Subject: SCARA arm with bellows for our cleanroom cells

Hello,

We build assembly cells for makers of optical sensors and small medical devices. Each cell needs a tabletop four-axis SCARA arm with bellows, which picks up a part, turns it and presses it home. The rooms are ISO 14644-1 class 4, so grease and wear dust must stay inside. We expect to take 3,000 arms a year.

We need 500 mm reach and 170 mm vertical stroke. The load is usually 2 kg and at most 6 kg, and the tool presses down with 100 N. With 2 kg, the stretched arm should reach 5 m/s at the tool. The tool should rise and fall at 1 m/s while turning at 1,800°/s, and turn 270° each way. The shoulder must swing 115° and the elbow 135° to each side. The tool must return to a taught point within 0.03 mm.

The arm may weigh 20 kg. Filter housings hang over the bench, so nothing may rise above 750 mm in any position.

Our benches have four M8 holes on a 150 mm square. Grippers clamp on a 20 mm h7 round end and need 25 mm of its length. They use fifteen signal wires, two 6 mm air tubes and one 4 mm tube, which we want to plug in on the outer arm. Our controller has four 200 V motor outputs, 600 W together, and 24 V outputs, one of which stays live after a stop. It reads positions over RS-485 and feeds that line with 5 V. Each cell has an extraction line for 12 mm tube, 60 L/min.

After an emergency stop the load must not sink, and the operator must be able to free it by hand. After a year switched off, the arm must still know its position.

This is a mid-priced machine: cost counts, but not before cleanliness. Our sister company, a builder of small automation machinery, will make it. It can pay for dedicated tools only for the few large parts, and it assembles by hand.

Regards,
Cell engineering

---

## What the load does to each axis

The worst static case is 6 kg at 500 mm. I estimate 2.3 kg for link 1, 8.2 kg for link 2 with its drives, and 0.9 kg for the shaft. The shoulder then carries (2.3 × 0.11 + 8.2 × 0.33 + 6.9 × 0.5) × 9.81 = 63 N m of tilt.

For speed I take 2 kg and a run-up of 0.25 s with both arm axes together. Motor and gear inertia come on top of the arm figures below, by estimate about a quarter more.

| Axis | Needed | Drive gives, rated / peak |
|---|---|---|
| Shoulder | 1.7 kg m² × 26 + 0.75 × 41 = 75 N m | 38 / 114 N m |
| Elbow | 0.37 × 41 + 0.75 × 26 = 35 N m | 24 / 56 N m |
| Lift | 6.9 kg × 9.81 = 68 N held; 100 N pressed | 125 / 375 N |
| Roll | 2 kg disc, Ø150, in 0.1 s: 0.0056 × 314 = 1.8 N m | 3.7 / 11 N m |

With 6 kg the same run-up would ask about 124 N m of the shoulder. The controller must therefore accelerate more gently with heavy tools.

## Lift the shaft, not the arm

One layout lifts the whole arm on a column. About 16 kg would then hang on the lift, or 157 N, which is more than the 125 N that a 100 W motor holds here. I lift only a hollow Ø20 shaft at the arm's end: 6.9 kg with the heaviest load.

The links are 225 and 275 mm. The elbow motor stands on link 2, so link 1 needs no wires.

## No play at 500 mm

A return within 0.03 mm at 500 mm is 0.2 arcminutes. A planetary gear with 1 arcminute of play would lose 0.15 mm, so both arm joints get strain wave gears with crossed roller bearings. The motors are 200 W and run at 5,000 rpm.

- Shoulder: size 25, 80:1, 375°/s.
- Elbow: size 20, 50:1. The motor rides on the output, so the joint turns at 5,000 / 51 rpm, or 588°/s. The controller limits its peak to 56 N m to protect the gear.

Stretched, the tool reaches 6.5 × 0.5 + 10.3 × 0.275 = 6.1 m/s.

## One shaft that lifts and turns

A ball screw spline does both jobs in one bought unit. The spline nut sits in the floor of link 2, nearest the tool, and takes the bending. The screw nut sits above it on a holder with two dowels. The dowel holes and the spline nut's bore are finished in one set-up, so both nuts share an axis.

The lift belt runs from 36 to 54 teeth on a 20 mm lead. When the shaft turns, the screw nut must turn with it. At 1,800°/s that takes 300 of the nut's 3,333 rpm, and 1,011 mm/s remains.

Roll needs a large reduction. A single 12.96:1 stage from 20 teeth would need a pulley of about 247 mm, and the arm is 146 mm wide. Two stages of 20:72 fit, with a countershaft between them. At peak torque the last belt pulls 11 / 0.0344 = 320 N; its short-time rating must be confirmed.

A load can sink by turning the screw nut, or by spinning the shaft through the spline. Both 100 W motors therefore have brakes. One button on the arm opens both.

## Bellows that don't twist

A bellows fixed to the shaft would be wrung by 270°. Each outer cuff sits instead on a holder with a sealed bearing, and the shaft turns inside. The upper bellows has 16 folds and the lower 15. A fold closes to 0.8 mm, and the upper bellows still has 7 mm left when the bottom stop touches. A hard blow may use nearly all of it, so the stroke pad's squeeze must be worked out. The extraction line draws from both through link 2, the conduit and the base.

## Cables over the elbow

Leads through the joint centres would need hollow gears and motors. A conduit from the base to the top of link 2 avoids both. It is Ø34 and bends at 167 mm when the arm is stretched. The harness is clamped only at its ends, about 860 mm apart, so the twist is spread out. The elbow's 150° and up to 76° from the shoulder's swing make 226°, or 0.26° per mm. The thirteen leads and tubes fill 41% of the Ø26 binding.

With the shoulder on its stop, the ends of the hoop come 172 mm apart and its top rises to about 680 mm.

## Stops

A lug under link 1, filled with a hardened pin, meets urethane rings on two M8 screws. The motor's peak gives 114 / 0.082 = 1.4 kN there. The elbow has a cast lug and two ringed pins. Pinch collars on the shaft stop the lift through urethane sleeves.

## Tools for five large parts

At 3,000 a year, dies pay for three castings and two covers. The small metal parts come from bar and sheet on general machines.

| Pieces | Material | Process and what it asks |
|---|---|---|
| Base, link 1, link 2 frame | Aluminium A380 | Die cast: walls from 4.5 mm, draft, milled seats |
| Arm cover, under cover | ABS V0 | Injection moulded: 2.5 and 2 mm walls |
| Shoulder plate, flanges, nut holder, bellows holders, housing, stop cap, spacers | Aluminium 6061-T6 | Turned, drilled where needed |
| Pulleys | Aluminium 6061-T6 | Turned from toothed bar; rims pressed on where needed |
| Countershaft | Steel C45 | Turned, seats ground |
| Stop collars | Steel 11SMnPb30 | Turned and slit |
| Motor and countershaft plates | Steel S235, 4 mm | Laser cut, tapped; slots tension the belts |
| Panels, legs, brackets | Steel DC01, 2 mm | Laser cut, bent where needed |
| Earth bar | Brass C360 | Sawn, tapped |
| Gasket | Foam | Cut on a simple knife die |
| Sensor boards | FR4 | Etched and assembled |

Motors, gears, screw spline, belts, bearings, bellows, conduit, connectors and the warning label are bought.

## Putting it together and opening it again

1. The shoulder drive goes into the base from above. Link 1, the elbow gear and the link 2 frame follow.
2. The spline nut, countershaft, motors and screw nut go into the open frame. The shaft is run through its stroke before the holder's screws are tightened.
3. Panel, conduit and harness are made up on the bench and plugged in while link 2 is open. Gasket and cover slip over the conduit's loose end. The warning label is then stuck on the cover, beside the release button.
4. The rear plate is wired behind the open base. The leads have loops, so it comes 120 mm off fully connected.
5. Bellows and collars go on last.

## Against the brief

| Target | Verdict |
|---|---|
| 500 mm reach, 170 mm stroke | Met: 225 + 275 mm; stops 176.5 mm apart. The shaft's end goes 170 - 116.5 = 53.5 mm below the bench top, so the buyer must say whether the arm works past the edge or needs a riser |
| 5 m/s at the tool | Met: 6.1 m/s; heating over the duty to be tested |
| 1 m/s lift with 1,800°/s roll | Not shown: only 1% to spare, at the motor's full 5,000 rpm: 1,011 mm/s together. Run-up within the stroke and torque at that speed must be worked out |
| Shoulder 115°, elbow 135°, tool 270° | Met for each axis by itself: 132°, 150°, 360°. With shoulder and elbow both folded far the same way, link 2 would hit the conduit or the base, so the controller bars those positions. Missed for 115° with 135°: the conduit's axis is then 57 mm off link 2's centreline, inside its outline. If the buyer needs that corner, the conduit must move |
| 6 kg load, 100 N press | Met by the drives: 68 N held, 125 N rated; gear bearing's tilt rating to be confirmed |
| Return within 0.03 mm | To be tested |
| ISO class 4 | To be tested |
| 20 kg | Met: about 17 kg by estimate |
| 750 mm height | Met: about 680 mm at the worst shoulder angle; half the hoop's 525 mm stood upright would reach only 446 + 262 + 17 = 725 mm |
| Bench, gripper, controller | Met: M8 on 150 mm; Ø20 h7, 30 mm free; 2 × 200 + 2 × 100 W; boards run on its 5 V |
| Wires, air, extraction | Connections met: 15-way D-sub, two 6 mm and one 4 mm union, 12 mm port; 60 L/min to be tested |
| Load held, freed by hand | Two brakes hold it; the lift's needs 68 × 0.02 / 6.28 × 36 / 54 = 0.14 N m, its rating to be confirmed and the drop before it closes worked out. A button on the 24 V line that stays live after a stop frees it |
| Position after a year off | Sensor boards count the motors' turns on a lithium cell and report them over RS-485: 2.4 Ah / 0.2 mA = 16 months; the current is to be tested |
| Cost | Not costed: parts, tools and assembly must be priced before release |

These weak spots stay open:

- A shoulder runaway with 6 kg carries ½ × 2.7 × 6.5² = 57 J. That ruins the stop ring and may dent the thread. Ring and screw are changed and the thread inspected. An elbow runaway ruins its ring too. The force on screws, pins and lugs must be worked out; if it is too high, the rings must be thicker.
- With the shaft down, its tip hangs 257 mm below the spline nut. With only the shoulder turning, at 375°/s, a 6 kg load pulls with about 130 N and bends a plain tube of this size by about 0.6 mm, and the grooved shaft by more. With the elbow at full speed too, the pull is about four times as large. The nut's moment rating and the shaft's stress must be checked, and a speed limit set for heavy loads held low. Settling must be tested.
- The lift's bottom stop may see about 3.5 kN by estimate, close to the collar's grip. Its pinch screw needs a controlled 4 N m on a degreased seat. If the calculated grip falls short, the collar needs a second screw.
- The release button frees the whole load, so the operator must hold it. A hand that slips lets 6.9 kg drop until the button is let go and the brakes close, so the cover carries a yellow label of 50 × 14 mm beside the button: support the load first. The hazard remains; the buyer must say whether the brakes have to open in short pulses.

design.py (build123d, millimetres) builds the pieces and their assembly, and ends with product, the parts list, where each made piece names the folder of its shop programs. Its other words: bodies: what moves as one, the first standing still; joins: how the copies of a body hold; joints: a tree, each at 0 in the pose drawn; couples: gears, screws, belts and cables; cables: drawn only; order: each copy with the way it comes from, and how far; show: about six seconds of the product at work; stands: false if it is held, hung or bolted down; mounted: what a wall, door or bench holds; slings: cloth or cord fast to two bodies; part_of: the larger machine; yearly: how many are made in a year; spec: the ratings, loads, sizes and flows of such a product; drives: what moves each axis; tools: tool points with their payload; unit: two parts of one bought reducer or screw. Part 1 of 4:

FILE: design.py
"""Four-axis cleanroom SCARA: 500 mm reach, 170 mm stroke, 6 kg. The arm points along -x with its shaft raised."""
import math
from collections import namedtuple
from functools import cache

from build123d import *


# ---- Axes
LINK1, LINK2, STROKE = 225, 275, 170
LINK1_Z, LINK2_Z = 178, 240  # undersides of the links, above the mounting face

# ---- Shop standards
PITCH = {3: 0.5, 4: 0.7, 5: 0.8, 8: 1.25, 20: 1.5, 32: 1.5}
TAP_DRILL = {3: 2.5, 4: 3.3, 5: 4.2, 8: 6.8, 32: 30.5}
CLEAR = {3: 3.4, 4: 4.5, 5: 5.5, 8: 9}
COUNTERBORE = {4: (8, 4.5), 5: (10, 5.5)}  # across, deep
CLINCH_HOLE, STANDOFF_HOLE, STANDOFF_L = 5.4, {3: 4.2, 4: 7.1}, 8
PLAY, LEAD_IN = 0.04, 0.5  # a pilot's clearance on the diameter; chamfer of seats and pilots
BREAK, BEARING_PRESS, BOND_GAP = 0.3, 0.01, 0.05  # small edges; a ground m5 bearing seat; room for retaining compound
STOCK, SPOT_FACE = 0.5, {3: 6.5, 4: 8}  # on the machined faces of die castings; bare seats for screw heads
DRAFT, CAST_R = 1.5, 1.5  # of cores, bosses and ribs; their root radius
SAVER_D, SAVER_H = 4, 8  # cored holes that thin heavy places
SHEET, PLATE, BEND_R = 2, 4, 2
CORD, GROOVE_W, GROOVE_DEEP = 1.5, 2, 1.2  # O-rings, squeezed 20%


def circle_of(d, count, start=0, centre=(0, 0)):
    """Evenly spaced points on a bolt circle."""
    return at_angles(d, [start + k * 360 / count for k in range(count)], centre)


def at_angles(d, angles, centre=(0, 0)):
    return [(centre[0] + d / 2 * math.cos(math.radians(a)), centre[1] + d / 2 * math.sin(math.radians(a))) for a in angles]


def both_sides(xs, y):
    return [(x, side * y) for x in xs for side in (-1, 1)]


def rise(run, angle):
    return run * math.tan(math.radians(angle))


# ---- Bought drives; origin on the mounting face
Motor = namedtuple("Motor", "frame ear body brake length cap pilot pilot_h bolts screw shaft shaft_l flat_from rotor bearing stagger")
ARM_MOTOR = Motor(60, 8, 78, 0, 100, 54, 50, 3, 70, 5, 14, 30, 16, 28, 32, 10)  # 200 W, 60 mm servo flange
QUILL_MOTOR = Motor(40, 6, 54, 26, 100, 36, 30, 2.5, 46, 4, 8, 25, 4, 18, 22, 0)  # 100 W with brake, 40 mm servo flange
SHAFT_FLAT = 0.5
SOCKET, PLUG_IN, PLUG_OUT = 10, 7, 8
POWER_PLUG, SENSOR_PLUG, COIL_PLUG = (7, 7), (8, 4.5), (5.5, 7.5)  # none enters another's socket
Gear = namedtuple("Gear", "spline_d ring_d height ring_z brim cup_d teeth_h screw spline_holes ring_holes spline_seal ring_seal")
FOUR_FOURS = [quarter + step for quarter in (0, 90, 180, 270) for step in (-27, -9, 9, 27)]
SHOULDER_GEAR = Gear(85, 110, 40.5, 14.5, 4, 63, 12, 4, circle_of(77, 12), at_angles(102, FOUR_FOURS), 68.5, 94.5)  # size 25 hat type
ELBOW_GEAR = Gear(70, 90, 31, 12, 3, 51, 10, 3, at_angles(62, FOUR_FOURS), circle_of(84, 12), 55.5, 77.5)  # size 20 hat type
SHOULDER_RATIO, ELBOW_RATIO = 80, 50
CAM_HUB_D, CAM_HUB_Z, CAM_SCREW_Z = 24, 15, 20  # wave generator's hub and set screws, from the motor's face

# ---- Base; origin on the shoulder axis, on the mounting face
BASE_R, BASE_REAR, BASE_H, BASE_EDGE_R = 60, 135, 166, 4
BASE_WALL, BASE_FLOOR, BASE_ROOF, CORE_DRAFT, SIDE_DRAFT = 4.5, 5.5, 7, 0.75, 0.6
COLLAR_R, COLLAR_Z, COLLAR_BLEND, COLLAR_FLANK_R = 67, 145, 14, 12
FOOT_W, FOOT_T, FOOT_CORNER_R, FOOT_SEAT_Z, FOOT_SEAT_W = 174, 9.5, 10, 8, 20
FOOT_FRONT, FOOT_ROOT_R, FOOT_STOCK = -61.5, 2, 0.3
FOOT_SQUARE, FOOT_FRONT_BOLT = 150, -43  # four M8 on a 150 mm square
FOOT_HOLES = both_sides((FOOT_FRONT_BOLT, FOOT_FRONT_BOLT + FOOT_SQUARE), FOOT_SQUARE / 2)
DOWEL_D, DOWEL_HOLES = 6, both_sides((-20,), FOOT_SQUARE / 2)  # 6 H7
BASE_SEAT_Z, BASE_SEAT_D, BASE_BORE, BASE_BORE_DEEP = 165, 136, 96, 10
SHOULDER_PLATE_BOLTS = 120
SHOULDER_PLATE_HOLES = circle_of(SHOULDER_PLATE_BOLTS, 8, 22.5)
SHOULDER_STOP_R, SHOULDER_RING = 82, (20, 12.8, 8)  # the lug's path; urethane rings on the heads of the J1 stop bolts
SHOULDER_STOPS = at_angles(2 * SHOULDER_STOP_R, (-35.5, 35.5))  # J1 meets the ring at 132.5 degrees and has flattened it at 135
STOP_BOSS_W, STOP_BOSS_Z, STOP_BOSS_T = 20, 144, 8  # each stop bolt is threaded through the roof and a boss on the wall below it, which takes the prying
ROOF_BOSS_D, ROOF_BOSS_Z = 10, 152.5  # under the two rear screws of the shoulder plate
ROOF_SAVERS = both_sides((-47.5, 47.5), SHOULDER_PLATE_HOLES[0][1])  # where those bosses run on to the bore
BASE_USER_HOLES, BASE_USER_THREAD = both_sides((95, 115), 40), 4.5  # M4 for accessories, blind to keep the base tight
REAR_SCREWS = [(y, z) for y in (-55.5, 55.5) for z in (5.5, 159.5)]
REAR_BOSS_R, COLLAR_SLOT = 4, (6, 21, 31)  # slot: width, depth, degrees
COLLAR_SLOT_ANGLES = (90, 135, 180, 225, 270)  # blind, in the collar only
FOOT_POCKET, FOOT_GROOVE, FOOT_BAYS, FOOT_BAY_W = 5, (54, 64), (3, 39, 75), 32
EARTH_RIDGE, EARTH_SPOT_D, EARTH_SPOT_Z = (18, 2.5), 14, 7.8  # a ridge on the floor, spot-faced for the earth lug
SIDE_SCREWS = [(x, z) for x in (58, 126) for z in (148, 18)]
SHOULDER_PLATE_D, SHOULDER_PLATE_T, SHOULDER_PILOT_H, SHOULDER_RECESS = 134, 10, 3, 1.5
SHOULDER_GEAR_Z = BASE_SEAT_Z + SHOULDER_PLATE_T - SHOULDER_RECESS

# ---- Motor flange of both arm drives; origin on the motor's face
FLANGE_D, FLANGE_T, FLANGE_PILOT_D, FLANGE_PILOT_H, FLANGE_BORE, FLANGE_GROOVE_Z = 92, 9, 64, 5, 18, 10.5
FLANGE_HOLES, FLANGE_THREAD = circle_of(84, 4, 15), 8.5  # outside the elbow gear's O-ring
SEAL_D, SEAL_W = 24, 7  # DIN 3760 14 x 24 x 7

# ---- Rear plates; x across the base, y up
GLANDS, GLAND_THREAD = [(-8, 79), (12, 38)], 20  # M20 x 1.5
GLAND_SCREWS = [(y, z) for y in (-31, 35) for z in (18, 95)]
GLAND_PLATE_AT, GLAND_PLATE_SIZE, GLAND_WINDOW = (2, 56.5), (78, 88), (52, 76)
REAR_AIR = [(-38, 137), (-38, 115), (-12, 137)]  # 6 blue, 6 white, 4 blue
EXHAUST_AT, EXHAUST_D, REAR_DSUB = (28, 141), 16, (12, 115)
EARTH_Y, EARTH_Z, EARTH_PITCH, EARTH_BAR = -45, 43, 9, (8, 46, 5)
EARTH_HOLES = [(0, k * EARTH_PITCH) for k in range(-2, 3)]
UNION = {6: (14, 17, 17), 4: (12, 14, 15)}  # bulkhead union by tube size: thread, across flats, height
UNION_INSIDE, SERVICE_GAP = 12.5, 120  # the rear plate comes this far off with every lead on it
DSUB_FLANGE = (39.14, 12.55)  # DA-15, IEC 60807
DSUB_CUTOUT, DSUB_SHELL, DSUB_FACE, DSUB_POSTS, DSUB_INSIDE = (27, 10), (25, 7.9), 6, 33.3, 11  # DA-15, IEC 60807: face and posts stand 6 off the flange

# ---- Sensor board, its plate and the connector bracket in the base
BOARD_SIZE, BOARD_T, BOARD_HOLE_D = (40, 100), 1.6, 3.2
BOARD_HOLES = both_sides((-14, 14), 45)
BOARD_SENSORS, BOARD_TRUNKS, BOARD_CELL = [(-9, -28), (-9, -36), (9, -36)], [(-9, 36), (9, 36)], (-12, 28)
BOARD_PLATE_AT, BOARD_PLATE_SIZE, BOARD_SHIFT, CELL_SHIFT, CELL_SCREW_Y = (92, 83), (84, 144), -22, 27, 33
EAR_W, EAR_Y, EAR_NOTCH = 16, 54, (34, 21)  # the plate's upper front corner is cranked round the stop bolt's boss, and lies on it
EAR_RISE = STOP_BOSS_W - STANDOFF_L + SHEET
BRACKET_X, BRACKET_FOOT, BRACKET_SPINE, BRACKET_ENDS = 0.3, 16, 11, (-44, 72)  # from the middle of the plate
BRACKET_HOLES = [(10.5, -18), (10.5, 60)]
CONNECTOR_ARM, CLAMP_ARM = (58, 80), (18, 34)  # width and reach of the bracket's two arms
Connector = namedtuple("Connector", "length y reach")
CONNECTORS = POWER_CONNECTOR, BRAKE_CONNECTOR, SIGNAL_CONNECTOR = Connector(36, -1, 55), Connector(19, -17, 55), Connector(15, -33, 55)  # 16, 8 and 6 ways in two rows, 4.2 pitch
CONNECTOR_W, CONNECTOR_NOSE, CONNECTOR_BACK, CONNECTOR_GRIP = 10, 6, 12, 10

# ---- Harness clamps
HARNESS_D, BINDING_L, CLAMP_R, CLAMP_W, CLAMP_EAR, CLAMP_HOLE = 26, 10, 16, 9, 2, 22

# ---- Link 1; origin on the shoulder axis, on its underside
LINK1_R, LINK1_TIP_R, LINK1_H, LINK1_CROWN, LINK1_DRAFT, LINK1_EDGE_R = 61, 51.5, 49, 1, 2, 1.5
LINK1_WAIST_X, LINK1_WAIST_R = -106, 300  # clears the conduit's nut with J1 on its stop
LINK1_BEVEL_X, LINK1_BEVEL_L, LINK1_BEVEL_Y, LINK1_BEVEL = -114, 118, 37, 6  # the top falls away to each flank, degrees
LINK1_WALL, LINK1_RIB = 4.5, 3
LINK1_BRACE_X, LINK1_BRACE_Y = -128, 48.5  # four diagonal ribs meet the flanks here, and stiffen the open channel against twist
LINK1_USER_HOLE, LINK1_USER_THREAD = [(-61, 0)], 6  # M4
SHOULDER_SEAT_Z = SHOULDER_GEAR_Z + SHOULDER_GEAR.height - LINK1_Z
SHOULDER_SPIGOT_H, SHOULDER_GREASE_D, SHOULDER_WELL_D, SHOULDER_WELL_Z = 4, 90, 9, 41
SHOULDER_SAVERS = circle_of(104, 20) + circle_of(104, 4, 45)  # between the screws
SHOULDER_FLUTES, ELBOW_FLUTES, FLUTE_D, FLUTE_H = both_sides((-29,), 49.5), both_sides((19.5 - LINK1,), 43), 7, 39  # where the ring walls meet the flanks
ELBOW_RECESS = 3
ELBOW_SEAT_Z = LINK2_Z + ELBOW_RECESS - ELBOW_GEAR.height - LINK1_Z
ELBOW_WELL_D, ELBOW_WELL_Z, ELBOW_FLOOR, ELBOW_GREASE = 92, 42, 7, (50, 2.5)
SHOULDER_LUG, SHOULDER_LUG_D, SHOULDER_LUG_H = [(-SHOULDER_STOP_R, 0)], 14.5, 9
LUG_PIN_D, LUG_PIN_L = 10, 30  # a hardened pin fills the lug, and takes a blow deep into the ribs
ELBOW_STOP_X, ELBOW_STOP_Y, STOP_RING = 59.5 - LINK1, 8.5, (16, 9.8, 8)  # J2 meets a urethane ring at 152 degrees and has flattened it at 155
ELBOW_STOPS = both_sides((ELBOW_STOP_X,), ELBOW_STOP_Y)
STOP_PIN_L, STOP_PIN_IN = 40, 32  # the rings sit on hardened pins
STOP_BLOCK_X, STOP_BLOCK, STOP_RECESS_X, STOP_RECESS = 56.5 - LINK1, (22, 34), 48 - LINK1, (8, 28, 3.5)  # their block between the elbow cup and the ribs, thinned from the cup's side
STOP_FLUTE, STOP_FLUTE_D = [(52.5 - LINK1, 0)], 6  # between the pins

# ---- Link 2; origin on the elbow axis, on the frame's underside
QUILL = (-LINK2, 0)
NOSE_R, TAIL_R, CREASE_X, CREASE_R = 57, 63, -125, 60
LINK2_W = 146
WALL, COVER_DRAFT = 2.5, 3
SKIRT_Z, STEP_Z, STEP_IN, COVER_H, COVER_EDGE_R = 2, 55.5, 7, 176, 5
TUMBLEHOME = (0, 0, 0.3, 2, 7)  # the flanks draw in toward the top, at even heights
SLOPE, CREST_X, CREST_R = 22.5, -118, 60
NECK_D, NECK_Z, NECK_SPIGOT_D, NECK_TOP, NECK_DRAFT, NECK_ROOT_R = 50, 138, 46, 149.5, 2, 3
COVER_SCREWS = both_sides((-235,), 49) + both_sides((22,), 46)
RECESS_WAYS = (-114, 114, -68, 68)
RECESS_Z, RECESS_R, RECESS_FLARE, RECESS_DRAFT, RECESS_EDGE_R = 60.5, 8, 25, 1.5, 2
WINDOW_FRONT, WINDOW_R, WINDOW_CORNER_R = -95.5, 27, 10
PANEL_SCREWS = both_sides((-100, 26), 26)
FRAME_IN, FRAME_WALL, FRAME_FLOOR, RIM_Z, GASKET_T = 9, 4.5, 5, 51.7, 2
LIMITER = (5.2, 4.2, RECESS_Z - RIM_Z)  # a steel bush round each cover screw sets the gasket's squeeze at 35%
POST_D, POST_DRAFT, FRAME_RIB = 8, 0.8, 2.5
MOTOR_POST = (8, 15, 3)  # length, width and corner of its top: a motor plate bears on over 75 mm2 beside each slot
ELBOW_DECK_Z, SPLINE_SEAT_Z, HOLDER_Z = 10.5, 9, 63
HOLDER_BOLTS, HOLDER_PIN_D, HOLDER_PIN_L, HOLDER_PIN_IN = 83, 4, 14, 8  # m6, pressed into the frame
HOLDER_PIN_HOLE, HOLDER_PIN_DEEP = 4.01, 7.5  # a push fit in the holder
HOLDER_HOLES, HOLDER_PINS = at_angles(HOLDER_BOLTS, (75, 140, 220, 285)), at_angles(HOLDER_BOLTS, (107.5, 252.5))  # two dowels put the screw nut on the spline nut's axis
Lug = namedtuple("Lug", "x length width height")
STOP_LUG, TAIL_LUG = Lug(-55, 17, 25, 11), Lug(48.5, 5, 12, 10)
LUG_ROOT_R, LUG_BACKING, LUG_BACKING_Z, LUG_CORE = 3, (20, 42), 8.5, (16, 8, 14)  # the floor over the stop lug is thickened from the deck to two posts
ACCESSORY_PAD, ACCESSORY_PAD_H = (34, 10), 1

# ---- Under cover; heights below the frame
UNDER_WALL, UNDER_R, UNDER_FRONT, UNDER_H, UNDER_REAR, UNDER_REAR_W, UNDER_CORNER_R = 2, 45, 34, 11, -113, 66, 14
BULGE_R, BULGE_H, BULGE_REAR, BULGE_REAR_W, BULGE_DRAFT = 37, 21, -188, 44, 30
DRUM_R, DRUM_H, DRUM_FOOT_R = 40.5, 15, 34.5  # round the spline nut, with a bevelled edge
SCALLOP_D, SCALLOPS = 15, both_sides((-LINK2,), 43)  # in the drum, under the two front screws
UNDER_RING_D, UNDER_RING_H, UNDER_SPIGOT_D, UNDER_SPIGOT_H = 64, 24, 56.5, 38
UNDER_SCREWS = both_sides((-LINK2,), 40) + both_sides((-150,), 36)
UNDER_WELL_D, UNDER_BOSS_D = 7, 13

# ---- Ball screw spline 20 x 20
SHAFT_D, SHAFT_BORE, SHAFT_L, SHAFT_Z, LEAD, TOOL_END = 20, 14, 490, 116.5, 20, 30  # tool end 20 h7
NUT_D, NUT_TAIL_D, NUT_RING_D, NUT_RING_H, NUT_FLANGE_D, NUT_FLANGE_T = 43.5, 39.5, 56, 21, 72, 6
NUT_NOSE, SPLINE_NUT_L, SCREW_NUT_L = 12, 63, 48
NUT_FLANGE_HOLES, NUT_FACE_HOLES = circle_of(64, 6, 30), circle_of(33, 6)
HOLDER_D, HOLDER_T, HOLDER_RECESS, HOLDER_BORE = 90, 10, 1.5, 54
CAP_WALL, CAP_SKIRT, CAP_DECK, CAP_GAP, CAP_LID = 1.5, 2.5, 2.5, 0.75, 3.25  # the stop cap over the screw nut; the nut's screws back out under its skirt
SPLINE_FACE_Z = SPLINE_SEAT_Z + NUT_FLANGE_T + NUT_NOSE
SCREW_FACE_Z = HOLDER_Z + HOLDER_T - HOLDER_RECESS - NUT_NOSE

# ---- Belt drives, 3GT
BELT_PITCH, PITCH_LINE, BELT_BACK, BELT_TOOTH = 3, 0.38, 1.3, 1.14
GROOVE_R, GROOVE_MOUTH, CREST_FILLET = 0.85, 2.28, 0.25  # 3GT groove: round bottom, rounded crests
SMALL_TEETH, LARGE_TEETH, LIFT_TEETH, SCREW_TEETH = 20, 72, 36, 54
Belt = namedtuple("Belt", "length width large small")
LIFT_BELT, MOTOR_BELT, SPLINE_BELT = Belt(447, 9, SCREW_TEETH, LIFT_TEETH), Belt(318, 9, LARGE_TEETH, SMALL_TEETH), Belt(375, 12, LARGE_TEETH, SMALL_TEETH)


def tip_d(teeth):
    return teeth * BELT_PITCH / math.pi - 2 * PITCH_LINE


def centres(belt):
    """The distance between the pulleys at which the belt is taut."""
    free = belt.length - (belt.large + belt.small) * BELT_PITCH / 2
    return (free + math.sqrt(free ** 2 - 2 * ((belt.large - belt.small) * BELT_PITCH / math.pi) ** 2)) / 4


LIFT_X, COUNTER_X = centres(LIFT_BELT) - LINK2, centres(SPLINE_BELT) - LINK2
ROLL_X = COUNTER_X + centres(MOTOR_BELT)
LIFT_BELT_Z, MOTOR_BELT_Z, SPLINE_BELT_Z = 49, 15.5, 28.5
NUT_PULLEY_H, NUT_PULLEY_RECESS, NUT_PULLEY_BORE = 16, 2, 22
HUB_D, HUB_L, RIM_T, RIM_OVER, RIM_PRESS, SMALL_FACE, LIFT_FACE = 14, 6, 1.5, 2.5, 0.04, 14, 11
LIFT_PLATE_Z, LIFT_SLOTS, LIFT_PLATE_SIZE = 61, both_sides((-12, 12), 44), (44, 104)
ROLL_PLATE_Z, ROLL_SLOTS, ROLL_PLATE_SIZE = 34, both_sides((-12, 12), 28), (44, 70)
COUNTER_PLATE_Z, COUNTER_SLOTS, COUNTER_PLATE_D, COUNTER_ARM_W = 8, at_angles(88, (90, 180, 270)), 56, 18
SLOT_TRAVEL, FLOOR_WINDOW_D, PAD_D = 4, 58, 14
# Countershaft and its housing; origin under the lower bearing
COUNTER_Z, COUNTER_BEARING, SPACER_H = -5, (10, 26, 8), 4  # 6000-2Z
BEARINGS_H = 2 * COUNTER_BEARING[2] + SPACER_H
HOUSING_D, HOUSING_LIP, HOUSING_LIP_D, HOUSING_TOP, HOUSING_FLANGE_D, HOUSING_FLANGE_T = 34, 1.5, 22, 22.5, 50, 4
HOUSING_HOLES = circle_of(42, 3)
CIRCLIP_GROOVE, CLIP_GROOVE = (27.2, 1.3), (9, 1.15)  # DIN 472 26, DIN 6799 9
COUNTER_END, COUNTER_COLLAR_D, COUNTER_COLLAR_H, COUNTER_L = 3.2, 13, 3, 54
Key = namedtuple("Key", "shaft width length seat keyway")
PULLEY_KEY, PINION_KEY = Key(COUNTER_BEARING[0], 3, 8, 1.8, 1.4), Key(QUILL_MOTOR.shaft, 2, 12, 1.2, 1)  # DIN 6885 A
COUNTER_PULLEY_H, COUNTER_PULLEY_RECESS, PULLEY_PRESS = 12, (37, 4), 0.03  # pressed on over its key, with the shaft's end on the anvil, so that it has no play
COUNTER_SEAT_Z = BEARINGS_H + COUNTER_COLLAR_H
PINION_Z = COUNTER_SEAT_Z + COUNTER_PULLEY_H - COUNTER_PULLEY_RECESS[1]
ARM_BOARD_X = -193

# ---- Top panel and its legs
PANEL_Z = COVER_H - WALL - SHEET
PANEL_FRONT, PANEL_REAR, PANEL_W, PANEL_CORNER_R = -106, 34, 64, 6
PANEL_AIR = [(-85, 13), (-85, -13), (-65, 0)]  # 6 blue, 6 white, 4 blue
LAMP_AT, LAMP_HOLE, BUTTON_AT, BUTTON_HOLE, PANEL_DSUB = (-39.5, 8), 16, (-65, 18), 7, (-47, -16.5)
RELEASE_LABEL_AT, RELEASE_LABEL, RELEASE_LABEL_T = (-65, 37), (50, 14, 2), 0.5  # on the cover's flat top, between the window by the button and the rounded edge
LEG_X, LEG_Y, LEG_FOOT_W, LEG_TOP_W, LEG_FOOT, LEG_TOP = -39, 38, 30, 70, 13.5, 14.5
LEG_FOOT_HOLES, LEG_TOP_HOLES = [(-8, 8.5), (8, 8.5)], [(-27, -10), (27, -10)]
LEG_H, PANEL_EARTH = PANEL_Z - RIM_Z, [(27, 0)]
LEG_POSTS = both_sides([LEG_X + x for x, _ in LEG_FOOT_HOLES], LEG_Y + LEG_FOOT_HOLES[0][1])

# ---- Stop collars, bellows and their holders
STOP_D, STOP_H, STOP_NECK_D, STOP_NECK_H, STOP_SLIT, PINCH_X, PINCH_SEAT, PINCH_RUN_OUT = 39, 10.5, 27, 1.5, 1, -14, 5, 2
BUFFER = (26, 19.7, 34)  # a urethane sleeve on the lower collar meets the spline nut 4.5 above the stroke
STROKE_SPACER, STROKE_PAD = (26, 20.2, 29), (30, 19.7, 35)  # under the upper collar; the pad meets the stop cap 2 below the stroke, and stops the loaded shaft before the collar slips or the bellows shuts
CUFF_BEARING = (25, 37, 7)  # 6805-2RS, whose seals close the bellows
CUFF_HOLDER_D, CUFF_HOLDER_H, CUFF_HOLDER_Z, CUFF_HOLDER_LIP, CUFF_HOLDER_RIM = 41, 10.5, 11.5, 2, 2
CUFF_T, CUFF_STRETCH, CUFF_SQUEEZE, BAND_W, BAND_T = 1.6, 0.3, 0.35, 10, 1
FOLD_D, FOLD_INSIDE_D, FOLD_ROOT_D, FOLD_WALL, FOLD_LAND, FOLD_TIP = 90, 84, 48, 0.3, 0.2, 0.6  # a fold closes to 0.8; on the bottom stop the upper bellows is 7 short of shut
Bellows = namedtuple("Bellows", "z length folds pitch first lower_d upper_d")
UPPER_BELLOWS = Bellows(LINK2_Z + NECK_Z, 215, 16, 12, 18, NECK_SPIGOT_D - CUFF_STRETCH, CUFF_HOLDER_D - CUFF_STRETCH)
LOWER_BELLOWS = Bellows(SHAFT_Z + TOOL_END + CUFF_HOLDER_Z + CUFF_HOLDER_RIM, 56, 15, 2.05, 10, CUFF_HOLDER_D - CUFF_STRETCH, UNDER_SPIGOT_D - CUFF_STRETCH)

# ---- Conduit
CONDUIT_X, CONDUIT_D, CONDUIT_ROOT_D, CONDUIT_BORE, CONDUIT_PITCH, CONDUIT_RIB = 109, 34, 31, 28, 4.8, 3
CONDUIT_THREAD, FITTING_D, FITTING_FOOT, FITTING_H, FITTING_GRIP = 32, 46, 9, 32, 14  # M32 x 1.5
FITTING_HEX_H, FITTING_NECK_D = 6.5, 41
CONDUIT_BEND_R = (CONDUIT_X + LINK1) / 2
CONDUIT_BEND_Z = LINK2_Z + PANEL_Z + SHEET + FITTING_H
HARNESS_BASE_Z, HARNESS_ARM_Z = 142, 149  # where the leads fan out under the clamps

# ---- Leads; a core of 0.5 mm2 is 1.5 across and one of 0.14 mm2 is 1, a screen adds 0.25 a side and a sheath 0.5 to 0.7
MOTOR_LEAD, MOTOR_BUNDLE, EARTH_LEAD = 5.5, 5, 2.5  # 4 x 0.5 screened; eight such cores tied, without a sheath; one wire of 1 mm2
SENSOR_LEAD, PAIR_LEAD, USER_LEAD, FINE_BUNDLE = 4.5, 3, 6, 4  # of 0.14: six cores screened; two; fifteen; up to eight in a thin sleeve
CORES = {"blue": (-6, 7, 6), "white": (-8, -5, 6), "small": (-10, 1.5, 4), "user": (-2, -9.5, 6), "J2": (10, 0, MOTOR_LEAD), "J3": (5.5, -8, MOTOR_LEAD), "J4": (7, 7, MOTOR_LEAD),
         "bus": (1, 10, SENSOR_LEAD), "J3 brake": (3.5, 2.5, PAIR_LEAD), "J4 brake": (4, -2, PAIR_LEAD), "button": (-0.5, 4.5, PAIR_LEAD), "lamp": (-1, 0, PAIR_LEAD),
         "earth": (-2.5, -4, EARTH_LEAD)}  # x, y, diameter at the arm's end; they fill 41% of the binding

ON_FLOOR = (Align.CENTER, Align.CENTER, Align.MIN)
HANGING = (Align.CENTER, Align.CENTER, Align.MAX)


# ================================================================ Sketches and features that the pieces share
def level(z):
    return Plane.XY.offset(z)


def shifted(points, x, y=0):
    return [(px + x, py + y) for px, py in points]


def half_section(*points):
    """(radius, height) corners of a round piece."""
    with BuildSketch(Plane.XZ) as section:
        Polygon(*points, align=None)
    return section.sketch


def discs(z, d, points=((0, 0),)):
    with BuildSketch(level(z)) as sketch:
        with Locations(*points):
            Circle(d / 2)
    return sketch.sketch


def pads(z, length, width, r, points):
    with BuildSketch(level(z)) as sketch:
        with Locations(*points):
            RectangleRounded(length, width, r)
    return sketch.sketch


def tangents(circles):
    """The straight runs of a string drawn anticlockwise round circles (x, y, radius); a negative radius is a hollow."""
    runs = []
    for (x0, y0, r0), (x1, y1, r1) in zip(circles, circles[1:] + circles[:1]):
        out = math.atan2(y1 - y0, x1 - x0) - math.acos((r0 - r1) / math.hypot(x1 - x0, y1 - y0))
        way = Vector(math.cos(out), math.sin(out))
        runs.append((Vector(x0, y0) + way * r0, Vector(x1, y1) + way * r1))
    return runs


def wrapped(z, circles):
    """The outline of that string."""
    runs = tangents(circles)
    with BuildSketch(level(z)) as outline:
        with BuildLine():
            for (start, end), (following, _) in zip(runs, runs[1:] + runs[:1]):
                Line(start, end)
                TangentArc(end, following, tangent=end - start)
        make_face()
    return outline.sketch


def arc_slots(z, d, width, span, angles):
    with BuildSketch(level(z)) as slots:
        for angle in angles:
            SlotArc(Edge.make_three_point_arc(*at_angles(d, (angle - span / 2, angle, angle + span / 2))), width)
    return slots.sketch


def downward(points, z):
    """Places of holes or screws that go down from height z."""
    return [Pos(x, y, z) for x, y in points]


def upward(points, z):
    return [Pos(x, y, z) * Rot(180, 0, 0) for x, y in points]


def drilled(places, d, depth):
    with Locations(*places):
        Cylinder(d / 2, depth, align=HANGING, mode=Mode.SUBTRACT)


def counterbored(places, size, depth):
    drilled(places, CLEAR[size], depth)
    drilled(places, *COUNTERBORE[size])


def core_depth(size, depth):
    return depth + 2 * PITCH[size]


def tapped(places, size, depth):
    """Blind threads with their core holes."""
    drilled(places, size, depth)
    drilled(places, TAP_DRILL[size], core_depth(size, depth))


def seat(place, d, depth):
    """A bored seat with its lead-in."""
    drilled([place], d, depth)
    with Locations(place):
        Cone(d / 2, d / 2 + LEAD_IN, LEAD_IN, align=HANGING, mode=Mode.SUBTRACT)


def edges_at(part, z):
    return [e for e in part.edges() if all(abs((e @ t).Z - z) < 1e-4 for t in (0, 0.5, 1))]


def round_holes(points, d):
    with Locations(*points):
        Circle(d / 2, mode=Mode.SUBTRACT)


# ================================================================ Base
@cache
def base_outside():
    """The outside as cast, parted on y = 0, with stock under the foot."""
    rear, half = BASE_REAR, FOOT_W / 2
    lean = rise(half, SIDE_DRAFT)
    with BuildPart() as foot:
        with BuildSketch(level(-FOOT_T)) as plan:
            Polygon((rear, -half), (rear, half), (FOOT_FRONT, half), (FOOT_FRONT - lean, 0), (FOOT_FRONT, -half), align=None)
            fillet([v for v in plan.vertices() if abs(v.Y) > 1], FOOT_CORNER_R)
        extrude(amount=3 * FOOT_T)
        with BuildSketch(Plane.YZ):
            Polygon((-half, -FOOT_STOCK), (half, -FOOT_STOCK), (half, FOOT_T), (0, FOOT_T + lean), (-half, FOOT_T), align=None)
        extrude(amount=2 * rear, both=True, mode=Mode.INTERSECT)
        for x, y in FOOT_HOLES:  # bolt seats, open to the side
            extrude(wrapped(FOOT_SEAT_Z, [(x, y, FOOT_SEAT_W / 2), (x, 2 * y, FOOT_SEAT_W / 2 + 3)]), FOOT_T, mode=Mode.SUBTRACT)
    with BuildPart() as base:
        with BuildSketch(level(FOOT_T / 2)):
            Circle(BASE_R)
            Rectangle(rear, 2 * BASE_R, align=(Align.MIN, Align.CENTER))
        extrude(amount=BASE_H - FOOT_T / 2)
        with BuildSketch(Plane.XZ) as collar:
            with BuildLine():
                foot_of_blend = (BASE_R - 0.5, COLLAR_Z - COLLAR_BLEND)
                Polyline((COLLAR_R, COLLAR_Z), (COLLAR_R, BASE_H), (0, BASE_H), (0, foot_of_blend[1]), foot_of_blend)
                RadiusArc(foot_of_blend, (COLLAR_R, COLLAR_Z), 2 * COLLAR_BLEND)
            make_face()
            fillet(collar.vertices().sort_by_distance((COLLAR_R, COLLAR_Z))[0], 2 * BASE_EDGE_R)
        revolve(axis=Axis.Z)
        fillet([e for e in edges_at(base, BASE_H) if e.center().X < BASE_REAR], BASE_EDGE_R)
        fillet([e for e in base.edges() if abs(abs(e.center().Y) - BASE_R) < 0.01 and 1 < e.center().X < BASE_R / 2], COLLAR_FLANK_R)
        add(foot.part)
        fillet([e for e in base.edges() if FOOT_T < e.center().Z < FOOT_T + lean and abs(math.hypot(min(e.center().X, 0), e.center().Y) - BASE_R) < 0.01], FOOT_ROOT_R)
    return base.part


def ridges(x, y, r, bottom, top, *tie):
    """A boss on each side. It runs on forward with draft, so that the core draws out past it."""
    run = x + BASE_R
    lean = rise(run, CORE_DRAFT)
    with BuildPart() as boss:
        extrude(Pos(x, y) * wrapped(0, [(0, 0, r), *tie, (-run, 0, r + lean)]), 2 * top)
        with BuildSketch(Plane.XZ):
            Polygon((x - 2 * run, bottom - 2 * lean), (x + run, bottom + lean), (x + run, top - lean), (x - 2 * run, top + 2 * lean), align=None)
        extrude(amount=FOOT_W, both=True, mode=Mode.INTERSECT)
        fillet([e for f in boss.faces() if abs(f.normal_at().Z) > 0.9 for e in f.edges()], CAST_R)
        mirror(about=Plane.XZ)
    return boss.part


@cache
def base_room():
    """The hollow, drawn out to the rear; a ridge in each corner takes a screw of the rear plate."""
    with BuildPart() as room:
        with BuildSketch(Plane.YZ.offset(BASE_REAR)) as mouth:
            with Locations((0, BASE_FLOOR)):
                Rectangle(2 * (BASE_R - BASE_WALL), BASE_H - BASE_ROOF - BASE_FLOOR, align=(Align.CENTER, Align.MIN))
            round_holes(REAR_SCREWS, 2 * REAR_BOSS_R)
            fillet(mouth.vertices(), 3)
            with Locations((0, BASE_FLOOR)):
                Trapezoid(*EARTH_RIDGE, 45, align=(Align.CENTER, Align.MIN), mode=Mode.SUBTRACT)
        extrude(amount=-BASE_REAR - BASE_R, taper=CORE_DRAFT)
        extrude(wrapped(0, [(0, 0, BASE_R - BASE_WALL - 1), (BASE_REAR, 0, 2 * BASE_R)]), BASE_H, mode=Mode.INTERSECT)
        x, y = SHOULDER_STOPS[1]
        r = y + STOP_BOSS_W + rise(BASE_REAR - x, CORE_DRAFT) + BASE_WALL - BASE_R
        add(ridges(x, y, r, STOP_BOSS_Z, STOP_BOSS_Z + STOP_BOSS_T, (0, STOP_BOSS_W, r), (-x - BASE_R, STOP_BOSS_W, r)), mode=Mode.SUBTRACT)
        add(ridges(*SHOULDER_PLATE_HOLES[0], ROOF_BOSS_D / 2, ROOF_BOSS_Z, BASE_H), mode=Mode.SUBTRACT)
    return room.part


@cache
def base_ports():
    """Cored openings in the roof, for the motor and the conduit, and slots that thin the collar between its screws."""
    width, depth, span = COLLAR_SLOT
    with BuildPart() as ports:
        extrude(arc_slots(BASE_H, SHOULDER_PLATE_BOLTS - 1, width, span, COLLAR_SLOT_ANGLES), -depth, taper=2)
        extrude(discs(BASE_H, TAP_DRILL[5] - STOCK, SHOULDER_PLATE_HOLES), -BASE_THREAD, taper=2 * DRAFT)
        extrude(discs(BASE_H, SAVER_D, ROOF_SAVERS), -SAVER_H, taper=2 * DRAFT)
        extrude(discs(BASE_H, BASE_BORE - STOCK), STOP_BOSS_Z - BASE_ROOF - BASE_H, taper=DRAFT)
        extrude(discs(BASE_H, TAP_DRILL[CONDUIT_THREAD] - STOCK, [(CONDUIT_X, 0)]), -2 * BASE_ROOF, taper=2 * DRAFT)
    return ports.part


@cache
def foot_pockets():
    """A groove under the wall, and bays between the bolt pads."""
    inner, outer = FOOT_GROOVE
    with BuildPart() as pockets:
        with BuildSketch(level(-FOOT_STOCK)) as plan:
            with Locations((FOOT_FRONT + 3, 0)):
                Rectangle(BASE_REAR - FOOT_FRONT - 6, 2 * outer, align=(Align.MIN, Align.CENTER))
            with Locations(*[(x, 0) for x in FOOT_BAYS]):
                Rectangle(FOOT_BAY_W, FOOT_W - 2 * BASE_WALL)
            fillet(plan.vertices(), 2)
        extrude(amount=FOOT_POCKET + FOOT_STOCK, taper=4)
        with BuildSketch(level(-FOOT_STOCK)) as floor:
            Circle(inner)
            Rectangle(BASE_REAR, 2 * inner, align=(Align.MIN, Align.CENTER))
            with Locations((BASE_REAR, 0)):  # round the rear plate's screws
                RectangleRounded(3 * BASE_THREAD, 2 * BASE_R - 1, 2)
        extrude(floor.sketch, FOOT_T, taper=-4, mode=Mode.SUBTRACT)
        fillet(edges_at(pockets, FOOT_POCKET), 1)
    return pockets.part


REAR_FACE = Location(Plane.YZ.offset(BASE_REAR))
# The board plate lies along the drafted inner wall; its z points into the base.
BOARD_WALL = Pos(BASE_REAR, BASE_R - BASE_WALL, 0) * Rot(0, 0, CORE_DRAFT) * Pos(BOARD_PLATE_AT[0] - BASE_REAR, 0, BOARD_PLATE_AT[1]) * Rot(90, 0, 0)
BOARD_PLATE_HOLES = shifted(SIDE_SCREWS, -BOARD_PLATE_AT[0], -BOARD_PLATE_AT[1])
EAR_HOLE, *PLATE_STANDOFFS = BOARD_PLATE_HOLES
SIDE_SCREW_PLACES = [BOARD_WALL * Pos(u, v, -BASE_WALL - rise(BASE_REAR - x, CORE_DRAFT)) * Rot(180, 0, 0) for (u, v), (x, _) in zip(BOARD_PLATE_HOLES, SIDE_SCREWS)]
BASE_EARTH = Pos(CONDUIT_X, 0, EARTH_SPOT_Z)  # under the conduit's port, through which it is spot-faced
SINK_D, BASE_THREAD = 9.4, 10  # countersink for ISO 10642 M4; depth of the blind threads
SIDE_HOLE_DEEP = STOP_BOSS_W + 2 * BASE_WALL


def make_base():
    with BuildPart() as base:
        add(base_outside())
        for core in (base_room(), base_ports(), foot_pockets()):
            add(core, mode=Mode.SUBTRACT)
        split(bisect_by=Plane.XY)
        drilled([Pos(0, 0, BASE_H)], BASE_SEAT_D, BASE_H - BASE_SEAT_Z)
        seat(Pos(0, 0, BASE_SEAT_Z), BASE_BORE, BASE_BORE_DEEP)
        tapped(downward(SHOULDER_PLATE_HOLES, BASE_SEAT_Z), 5, BASE_THREAD - 1)
        drilled(downward(SHOULDER_STOPS, BASE_H), 8, BASE_H - STOP_BOSS_Z + 1)
        tapped(downward(BASE_USER_HOLES, BASE_H), 4, BASE_USER_THREAD)
        drilled([BASE_EARTH * Pos(0, 0, 2 * STOCK)], EARTH_SPOT_D, 2 * STOCK)
        drilled([BASE_EARTH], 4, EARTH_SPOT_Z)
        drilled([Pos(CONDUIT_X, 0, BASE_H)], CONDUIT_THREAD, 2 * BASE_ROOF)
        drilled(upward(FOOT_HOLES, 0), CLEAR[8], 2 * FOOT_T)
        drilled(upward(DOWEL_HOLES, 0), DOWEL_D, 2 * FOOT_T)
        tapped([REAR_FACE * p for p in downward(REAR_SCREWS, 0)], 4, BASE_THREAD)
        with Locations(*SIDE_SCREW_PLACES):
            CounterSinkHole(CLEAR[4] / 2, SINK_D / 2, SIDE_HOLE_DEEP, 90)
    return base.part


def shoulder_plate_section():
    r, pilot, bore, recess, c = SHOULDER_PLATE_D / 2, (BASE_BORE - PLAY) / 2, FLANGE_PILOT_D / 2, SHOULDER_GEAR.spline_d / 2, LEAD_IN
    top, under = SHOULDER_PLATE_T, -SHOULDER_PILOT_H
    return [(bore + c, under), (pilot - c, under), (pilot, under + c), (pilot, 0), (r - c, 0), (r, c), (r, top - c), (r - c, top), (recess + c, top),
            (recess, top - c), (recess, top - SHOULDER_RECESS), (bore, top - SHOULDER_RECESS), (bore, under + c)]


def make_shoulder_plate():
    top, under = SHOULDER_PLATE_T, -SHOULDER_PILOT_H
    with BuildPart() as plate:
        revolve(half_section(*shoulder_plate_section()), Axis.Z)
        counterbored(downward(SHOULDER_PLATE_HOLES, top), 5, top)
        counterbored(upward(SHOULDER_GEAR.spline_holes, under), 4, top - under)
        tapped(upward(FLANGE_HOLES, under), 4, FLANGE_THREAD)
    return plate.part


def motor_flange_section():
    r, pilot, recess, seal, c = FLANGE_D / 2, (FLANGE_PILOT_D - PLAY) / 2, ARM_MOTOR.pilot / 2, SEAL_D / 2, LEAD_IN
    top, deep = FLANGE_T + FLANGE_PILOT_H, ARM_MOTOR.pilot_h + 0.5
    return [(recess + c, 0), (r - c, 0), (r, c), (r, FLANGE_T - c), (r - c, FLANGE_T), (pilot, FLANGE_T), (pilot, top - c), (pilot - c, top), (seal + c, top),
            (seal, top - c), (seal, top - SEAL_W), (FLANGE_BORE / 2, top - SEAL_W), (FLANGE_BORE / 2, deep), (recess, deep), (recess, c)]


def make_motor_flange():
    with BuildPart() as flange:
        revolve(half_section(*motor_flange_section()), Axis.Z)
        with BuildSketch(level(FLANGE_GROOVE_Z)):
            Circle(FLANGE_D / 2)
            Circle(FLANGE_PILOT_D / 2 - GROOVE_DEEP, mode=Mode.SUBTRACT)
        extrude(amount=GROOVE_W, mode=Mode.SUBTRACT)
        drilled(upward(motor_holes(ARM_MOTOR), 0), ARM_MOTOR.screw, FLANGE_T)
        drilled(upward(FLANGE_HOLES, 0), CLEAR[4], FLANGE_T)
    return flange.part


def user_ports(air, dsub):
    """Cut-outs for three air unions and the D-sub socket."""
    for point, tube in zip(air, (6, 6, 4)):
        round_holes([point], UNION[tube][0] + 0.3)
    with Locations(dsub):
        RectangleRounded(*DSUB_CUTOUT, 2, mode=Mode.SUBTRACT)
    round_holes(circle_of(DSUB_POSTS, 2, centre=dsub), 3.2)


def make_rear_plate():
    with BuildPart() as plate:
        with BuildSketch():
            with Locations((0, 0.5)):
                RectangleRounded(2 * BASE_R, BASE_H - 0.5, BASE_EDGE_R, align=(Align.CENTER, Align.MIN))
            with Locations(GLAND_PLATE_AT):
                RectangleRounded(*GLAND_WINDOW, 8, mode=Mode.SUBTRACT)
            round_holes(REAR_SCREWS, CLEAR[4])
            round_holes(GLAND_SCREWS, CLINCH_HOLE)
            round_holes(shifted(EARTH_HOLES, EARTH_Y, EARTH_Z), CLEAR[3])
            round_holes([EXHAUST_AT], EXHAUST_D + 0.3)
            user_ports(REAR_AIR, REAR_DSUB)
        extrude(amount=SHEET)
    return plate.part


def make_gland_plate():
    x, y = GLAND_PLATE_AT
    with BuildPart() as plate:
        with BuildSketch():
            RectangleRounded(*GLAND_PLATE_SIZE, 4)
            round_holes(shifted(GLAND_SCREWS, -x, -y), CLEAR[4])
            round_holes(shifted(GLANDS, -x, -y), GLAND_THREAD + 0.3)
        extrude(amount=SHEET)
    return plate.part


def make_earth_bar():
    with BuildPart() as bar:
        Box(*EARTH_BAR, align=HANGING)
        drilled(downward(EARTH_HOLES, 0), 3, EARTH_BAR[2])
    return bar.part


BOARD_PLATE_STUDS = both_sides((CELL_SHIFT,), CELL_SCREW_Y) + shifted(BRACKET_HOLES, BRACKET_X)


def board_plate_outline(ear_end):
    width, height = BOARD_PLATE_SIZE
    with BuildSketch() as outline:
        RectangleRounded(width, height, 4)
        with Locations((-width / 2, height / 2)):
            RectangleRounded(2 * EAR_NOTCH[0], 2 * EAR_NOTCH[1], 4, mode=Mode.SUBTRACT)
        with Locations((-width / 2, 0)):
            Rectangle(EAR_W, ear_end, align=Align.MIN)
        round_holes(PLATE_STANDOFFS, STANDOFF_HOLE[4])
        round_holes(shifted(BOARD_HOLES, BOARD_SHIFT), STANDOFF_HOLE[3])
        round_holes(BOARD_PLATE_STUDS, 3)
    return outline.sketch


def make_board_plate():
    start, web, end, top = EAR_Y - BEND_R, EAR_Y + SHEET, BOARD_PLATE_SIZE[1] / 2, EAR_RISE + SHEET
    with BuildPart() as plate:
        extrude(board_plate_outline(start), SHEET)
        with BuildSketch(Plane.YZ.offset(-BOARD_PLATE_SIZE[0] / 2)) as ear:
            Polygon((start - 1, 0), (web, 0), (web, EAR_RISE), (end, EAR_RISE), (end, top), (EAR_Y, top), (EAR_Y, SHEET), (start - 1, SHEET), align=None)
            for corners, radius in ((((EAR_Y, SHEET), (web, EAR_RISE)), BEND_R), (((web, 0), (EAR_Y, top)), BEND_R + SHEET)):
                fillet([ear.vertices().sort_by_distance(corner)[0] for corner in corners], radius)
        extrude(amount=EAR_W)
        drilled(downward([EAR_HOLE], top), CLINCH_HOLE, SHEET)
    return plate.part


BRACKET_FACE = Location(Plane.YZ)  # looks to the rear; x is up, y the reach from the board plate
CLAMP_SPOT = (HARNESS_BASE_Z + BINDING_L / 2 - BOARD_PLATE_AT[1], 25)


def make_connector_bracket():
    """An angle of sheet with two arms: one for the power, brake and signal sockets, one for the harness clamp."""
    low, high = BRACKET_ENDS
    with BuildPart() as bracket:
        with BuildSketch(Plane.XZ) as section:
            Polygon((BRACKET_FOOT, 0), (BRACKET_FOOT, SHEET), (0, SHEET), (0, CONNECTOR_ARM[1]), (-SHEET, CONNECTOR_ARM[1]), (-SHEET, 0), align=None)
            for corner, radius in (((0, SHEET), BEND_R), ((-SHEET, 0), BEND_R + SHEET)):
                fillet(section.vertices().sort_by_distance(corner)[0], radius)
        extrude(amount=high - low, both=True)
        extrude(BRACKET_FACE * bracket_outline(0), BRACKET_FOOT, both=True, mode=Mode.INTERSECT)
        drilled(downward(BRACKET_HOLES, SHEET), CLEAR[3], SHEET)
    return bracket.part


def bracket_outline(start):
    (low, high), (wide, far), (narrow, near) = BRACKET_ENDS, CONNECTOR_ARM, CLAMP_ARM
    with BuildSketch() as outline:
        Polygon((low, start), (high, start), (high, near), (high - narrow, near), (high - narrow, BRACKET_SPINE), (low + wide, BRACKET_SPINE), (low + wide, far), (low, far), align=None)
        fillet([v for v in outline.vertices() if v.Y > BRACKET_SPINE - 1], 3)
        round_holes([CLAMP_SPOT], CLINCH_HOLE)
        for c in CONNECTORS:
            with Locations((c.y, c.reach)):
                RectangleRounded(c.length + 0.3, CONNECTOR_W + 0.3, 0.5, rotation=90, mode=Mode.SUBTRACT)
    return outline.sketch


def make_sensor_board():
    with BuildPart() as board:
        with BuildSketch():
            Rectangle(*BOARD_SIZE)
            round_holes(BOARD_HOLES, BOARD_HOLE_D)
        extrude(amount=BOARD_T)
    return board.part

# ================================================================ Link 1
def link1_plan(inset):
    y, hollow = LINK1_TIP_R + LINK1_WAIST_R, -LINK1_WAIST_R - inset
    return wrapped(0, [(0, 0, LINK1_R - inset), (LINK1_WAIST_X, y, hollow), (-LINK1, 0, LINK1_TIP_R - inset), (LINK1_WAIST_X, -y, hollow)])


@cache
def link1_outside():
    """All that the upper die forms: flanks, top, crown and the cup of the elbow gear."""
    elbow = [(-LINK1, 0)]
    with BuildPart() as link:
        extrude(link1_plan(0), LINK1_H, taper=LINK1_DRAFT)
        fillet(edges_at(link, LINK1_H), LINK1_EDGE_R)
        for side in (-1, 1):
            with BuildSketch(Plane(Pos(LINK1_BEVEL_X, side * LINK1_BEVEL_Y, LINK1_H) * Rot(-side * LINK1_BEVEL, 0, 0))):
                Rectangle(LINK1_BEVEL_L, LINK1_R)
            extrude(amount=LINK1_WALL, taper=-45, mode=Mode.SUBTRACT)
        extrude(discs(LINK1_H, 2 * (LINK1_R - rise(LINK1_H, LINK1_DRAFT) - LINK1_EDGE_R) - 0.5), LINK1_CROWN, taper=30)
        extrude(discs(LINK1_H + LINK1_CROWN, SHOULDER_WELL_D, SHOULDER_GEAR.ring_holes), SHOULDER_WELL_Z + STOCK - LINK1_H - LINK1_CROWN, taper=2 * DRAFT, mode=Mode.SUBTRACT)
        extrude(discs(LINK1_H, LUG_PIN_D - STOCK, ELBOW_STOPS), LINK1_WALL - LINK1_H, taper=1, mode=Mode.SUBTRACT)
        extrude(discs(ELBOW_WELL_Z, ELBOW_WELL_D, elbow), LINK1_H, taper=-4, mode=Mode.SUBTRACT)
        extrude(discs(ELBOW_WELL_Z, ELBOW_GEAR.spline_d - STOCK, elbow), ELBOW_SEAT_Z + STOCK - ELBOW_WELL_Z, taper=4, mode=Mode.SUBTRACT)
        extrude(discs(ELBOW_SEAT_Z + STOCK, ELBOW_GREASE[0], elbow), -ELBOW_GREASE[1] - STOCK, taper=20, mode=Mode.SUBTRACT)
    return link.part


@cache
def link1_rooms():
    """The pockets below: round the shoulder gear, between the ribs, and round the elbow cup."""
    deck, elbow = LINK1_H - LINK1_WALL, [(-LINK1, 0)]
    spigot_z = SHOULDER_SEAT_Z - SHOULDER_SPIGOT_H
    flanks = both_sides((LINK1_BRACE_X,), LINK1_BRACE_Y)
    with BuildSketch() as ribs:
        add(discs(0, SHOULDER_LUG_D, SHOULDER_LUG))
        with Locations((STOP_BLOCK_X, 0)):
            Rectangle(*STOP_BLOCK)
        for start, end in [((0, 0), *SHOULDER_LUG), *zip(2 * SHOULDER_LUG, flanks), *zip(ELBOW_STOPS, flanks)]:
            add(wrapped(0, [(*start, LINK1_RIB / 2), (*end, LINK1_RIB / 2)]))
    with BuildPart() as rooms:
        with BuildSketch() as middle:
            add(link1_plan(LINK1_WALL))
            round_holes([(0, 0)], 2 * LINK1_R - 4)
            round_holes(elbow, 2 * LINK1_TIP_R - 4)
            fillet(middle.vertices(), 3.2)
            add(ribs.sketch, mode=Mode.SUBTRACT)
            fillet([v for v in middle.vertices() if ribs.sketch.distance_to(v) < 0.01], 2.8)
        extrude(amount=deck, taper=DRAFT)
        fillet(edges_at(rooms, deck), 1)
    with BuildPart() as shoulder:
        extrude(discs(0, 2 * (LINK1_R - LINK1_WALL)), spigot_z, taper=DRAFT)
        extrude(discs(spigot_z, SHOULDER_GEAR.ring_d - STOCK), SHOULDER_SPIGOT_H - STOCK, taper=5)
        extrude(discs(spigot_z, SHOULDER_GEAR.ring_d + 2 * LEAD_IN), 2 * LEAD_IN, taper=45)
        extrude(discs(spigot_z, SHOULDER_GREASE_D), deck + LINK1_CROWN - spigot_z, taper=5)
        fillet(edges_at(shoulder, deck + LINK1_CROWN), 2 * CAST_R)
        extrude(discs(SHOULDER_SEAT_Z - STOCK, SAVER_D, SHOULDER_SAVERS), SAVER_H, taper=2 * DRAFT)
        extrude(discs(0, FLUTE_D, SHOULDER_FLUTES), FLUTE_H, taper=DRAFT)
    with BuildPart() as cup:
        extrude(discs(0, 2 * (LINK1_TIP_R - LINK1_WALL), elbow), ELBOW_WELL_Z - LINK1_WALL, taper=LINK1_DRAFT)
        extrude(discs(ELBOW_SEAT_Z - ELBOW_FLOOR - STOCK, ELBOW_GEAR.spline_d + 8, elbow), LINK1_H, taper=-2 * DRAFT, mode=Mode.SUBTRACT)
        fillet(edges_at(cup, ELBOW_WELL_Z - LINK1_WALL), CAST_R)
        extrude(discs(0, FLUTE_D, ELBOW_FLUTES), FLUTE_H, taper=DRAFT)
        extrude(pads(0, *STOP_RECESS, [(STOP_RECESS_X, 0)]), FLUTE_H, taper=DRAFT)
        extrude(discs(0, STOP_FLUTE_D, STOP_FLUTE), deck, taper=DRAFT)
    return Part([*rooms.solids(), shoulder.solid(), cup.solid()])


@cache
def link1_casting():
    with BuildPart() as link:
        add(link1_outside())
        add(link1_rooms(), mode=Mode.SUBTRACT)
        extrude(discs(0, SHOULDER_LUG_D, SHOULDER_LUG), -SHOULDER_LUG_H, taper=2 * DRAFT)
        fillet(edges_at(link, -SHOULDER_LUG_H), 1)
        extrude(discs(-SHOULDER_LUG_H, LUG_PIN_D - STOCK, SHOULDER_LUG), SHOULDER_LUG_H + LINK1_H - LINK1_WALL, taper=DRAFT, mode=Mode.SUBTRACT)
    return link.part


def make_link_1():
    with BuildPart() as link:
        add(link1_casting())
        drilled(upward([(0, 0)], SHOULDER_SEAT_Z - SHOULDER_SPIGOT_H), SHOULDER_GEAR.ring_d, SHOULDER_SPIGOT_H)
        seat(Pos(-LINK1, 0, ELBOW_WELL_Z), ELBOW_GEAR.spline_d, ELBOW_WELL_Z - ELBOW_SEAT_Z)
        drilled(downward(SHOULDER_GEAR.ring_holes, SHOULDER_WELL_Z), CLEAR[4], SHOULDER_WELL_Z - SHOULDER_SEAT_Z)
        drilled(downward(shifted(ELBOW_GEAR.spline_holes, -LINK1), ELBOW_SEAT_Z), CLEAR[3], ELBOW_FLOOR)
        drilled(upward(SHOULDER_GEAR.ring_holes, SHOULDER_WELL_Z), SPOT_FACE[4], STOCK)
        drilled(downward(shifted(ELBOW_GEAR.spline_holes, -LINK1), ELBOW_SEAT_Z - ELBOW_FLOOR), SPOT_FACE[3], STOCK)
        drilled(upward(SHOULDER_LUG, -SHOULDER_LUG_H), LUG_PIN_D + BOND_GAP, LUG_PIN_L)
        drilled(downward(ELBOW_STOPS, LINK1_H), LUG_PIN_D + BOND_GAP, STOP_PIN_IN)
        tapped(downward(LINK1_USER_HOLE, LINK1_H), 4, LINK1_USER_THREAD)
    return link.part


# ================================================================ Link 2: frame, covers, gasket
def link2_plan(z, inset, tumblehome=0):
    """Round nose and tail, and two straight flanks that meet in a soft crease."""
    y = LINK2_W / 2 - CREASE_R - tumblehome
    return wrapped(z, [(*QUILL, NOSE_R - inset), (CREASE_X, -y, CREASE_R - inset), (0, 0, TAIL_R - inset), (CREASE_X, y, CREASE_R - inset)])


RIM_IN = FRAME_IN - rise(RIM_Z, COVER_DRAFT)
LIFT_POSTS, ROLL_POSTS, COUNTER_PADS = shifted(LIFT_SLOTS, LIFT_X), shifted(ROLL_SLOTS, ROLL_X), shifted(COUNTER_SLOTS, COUNTER_X)
BOARD_POSTS, HOLDER_POSTS, PIN_POSTS = shifted(BOARD_HOLES, ARM_BOARD_X), shifted(HOLDER_HOLES, -LINK2), shifted(HOLDER_PINS, -LINK2)
POST_THREAD, EARTH_POSTS = 10, both_sides((ROLL_X,), 46)
ELBOW_SAVERS = at_angles(99, (-65, 65))  # where the cover's posts meet the deck


def stop_lug():
    """Its two striking flanks blend into the floor."""
    x, length, width, height = STOP_LUG
    with BuildPart() as lug:
        with BuildSketch(Plane.YZ.offset(x)) as section:
            flank = [(width / 2 - rise(height, 2 * DRAFT), -height), (width / 2, 0), (width, 0), (width, 1)]
            Polygon(*flank, *[(-y, z) for y, z in reversed(flank)], align=None)
            fillet([v for v in section.vertices() if abs(abs(v.X) - width / 2) < 0.01], LUG_ROOT_R)
            fillet(section.vertices().group_by(Axis.Y)[0], 1)
        extrude(amount=length, both=True)
        extrude(pads(0, length, 2 * width, 2, [(x, 0)]), -2 * height, taper=2 * DRAFT, mode=Mode.INTERSECT)
    return lug.part


@cache
def frame_outside():
    with BuildPart() as tray:
        extrude(link2_plan(RIM_Z, RIM_IN), -RIM_Z, taper=COVER_DRAFT)
        add(stop_lug())
        extrude(pads(0, TAIL_LUG.length, TAIL_LUG.width, 2, [(TAIL_LUG.x, 0)]), -TAIL_LUG.height, taper=2 * DRAFT)
        with BuildSketch():
            with Locations(*both_sides((LIFT_X,), LIFT_SLOTS[1][1])):
                SlotOverall(*ACCESSORY_PAD)
        extrude(amount=-ACCESSORY_PAD_H, taper=20)
        extrude(discs(-ACCESSORY_PAD_H, TAP_DRILL[4] - STOCK, LIFT_POSTS), ACCESSORY_THREAD, taper=DRAFT, mode=Mode.SUBTRACT)
        extrude(discs(0, ELBOW_GEAR.ring_d - STOCK), ELBOW_RECESS - STOCK, taper=6, mode=Mode.SUBTRACT)
        extrude(discs(0, SAVER_D, ELBOW_SAVERS), SAVER_H, taper=2 * DRAFT, mode=Mode.SUBTRACT)
    return tray.part


def posts(points, top, mode=Mode.ADD):
    extrude(discs(1, POST_D + 2 * rise(top - 1, POST_DRAFT), points), top - 1, taper=POST_DRAFT, mode=mode)


def motor_posts(points, top):
    (length, width, r), flare = MOTOR_POST, rise(top - 1, POST_DRAFT)
    extrude(pads(1, length + 2 * flare, width + 2 * flare, r + flare, points), top - 1, taper=POST_DRAFT)
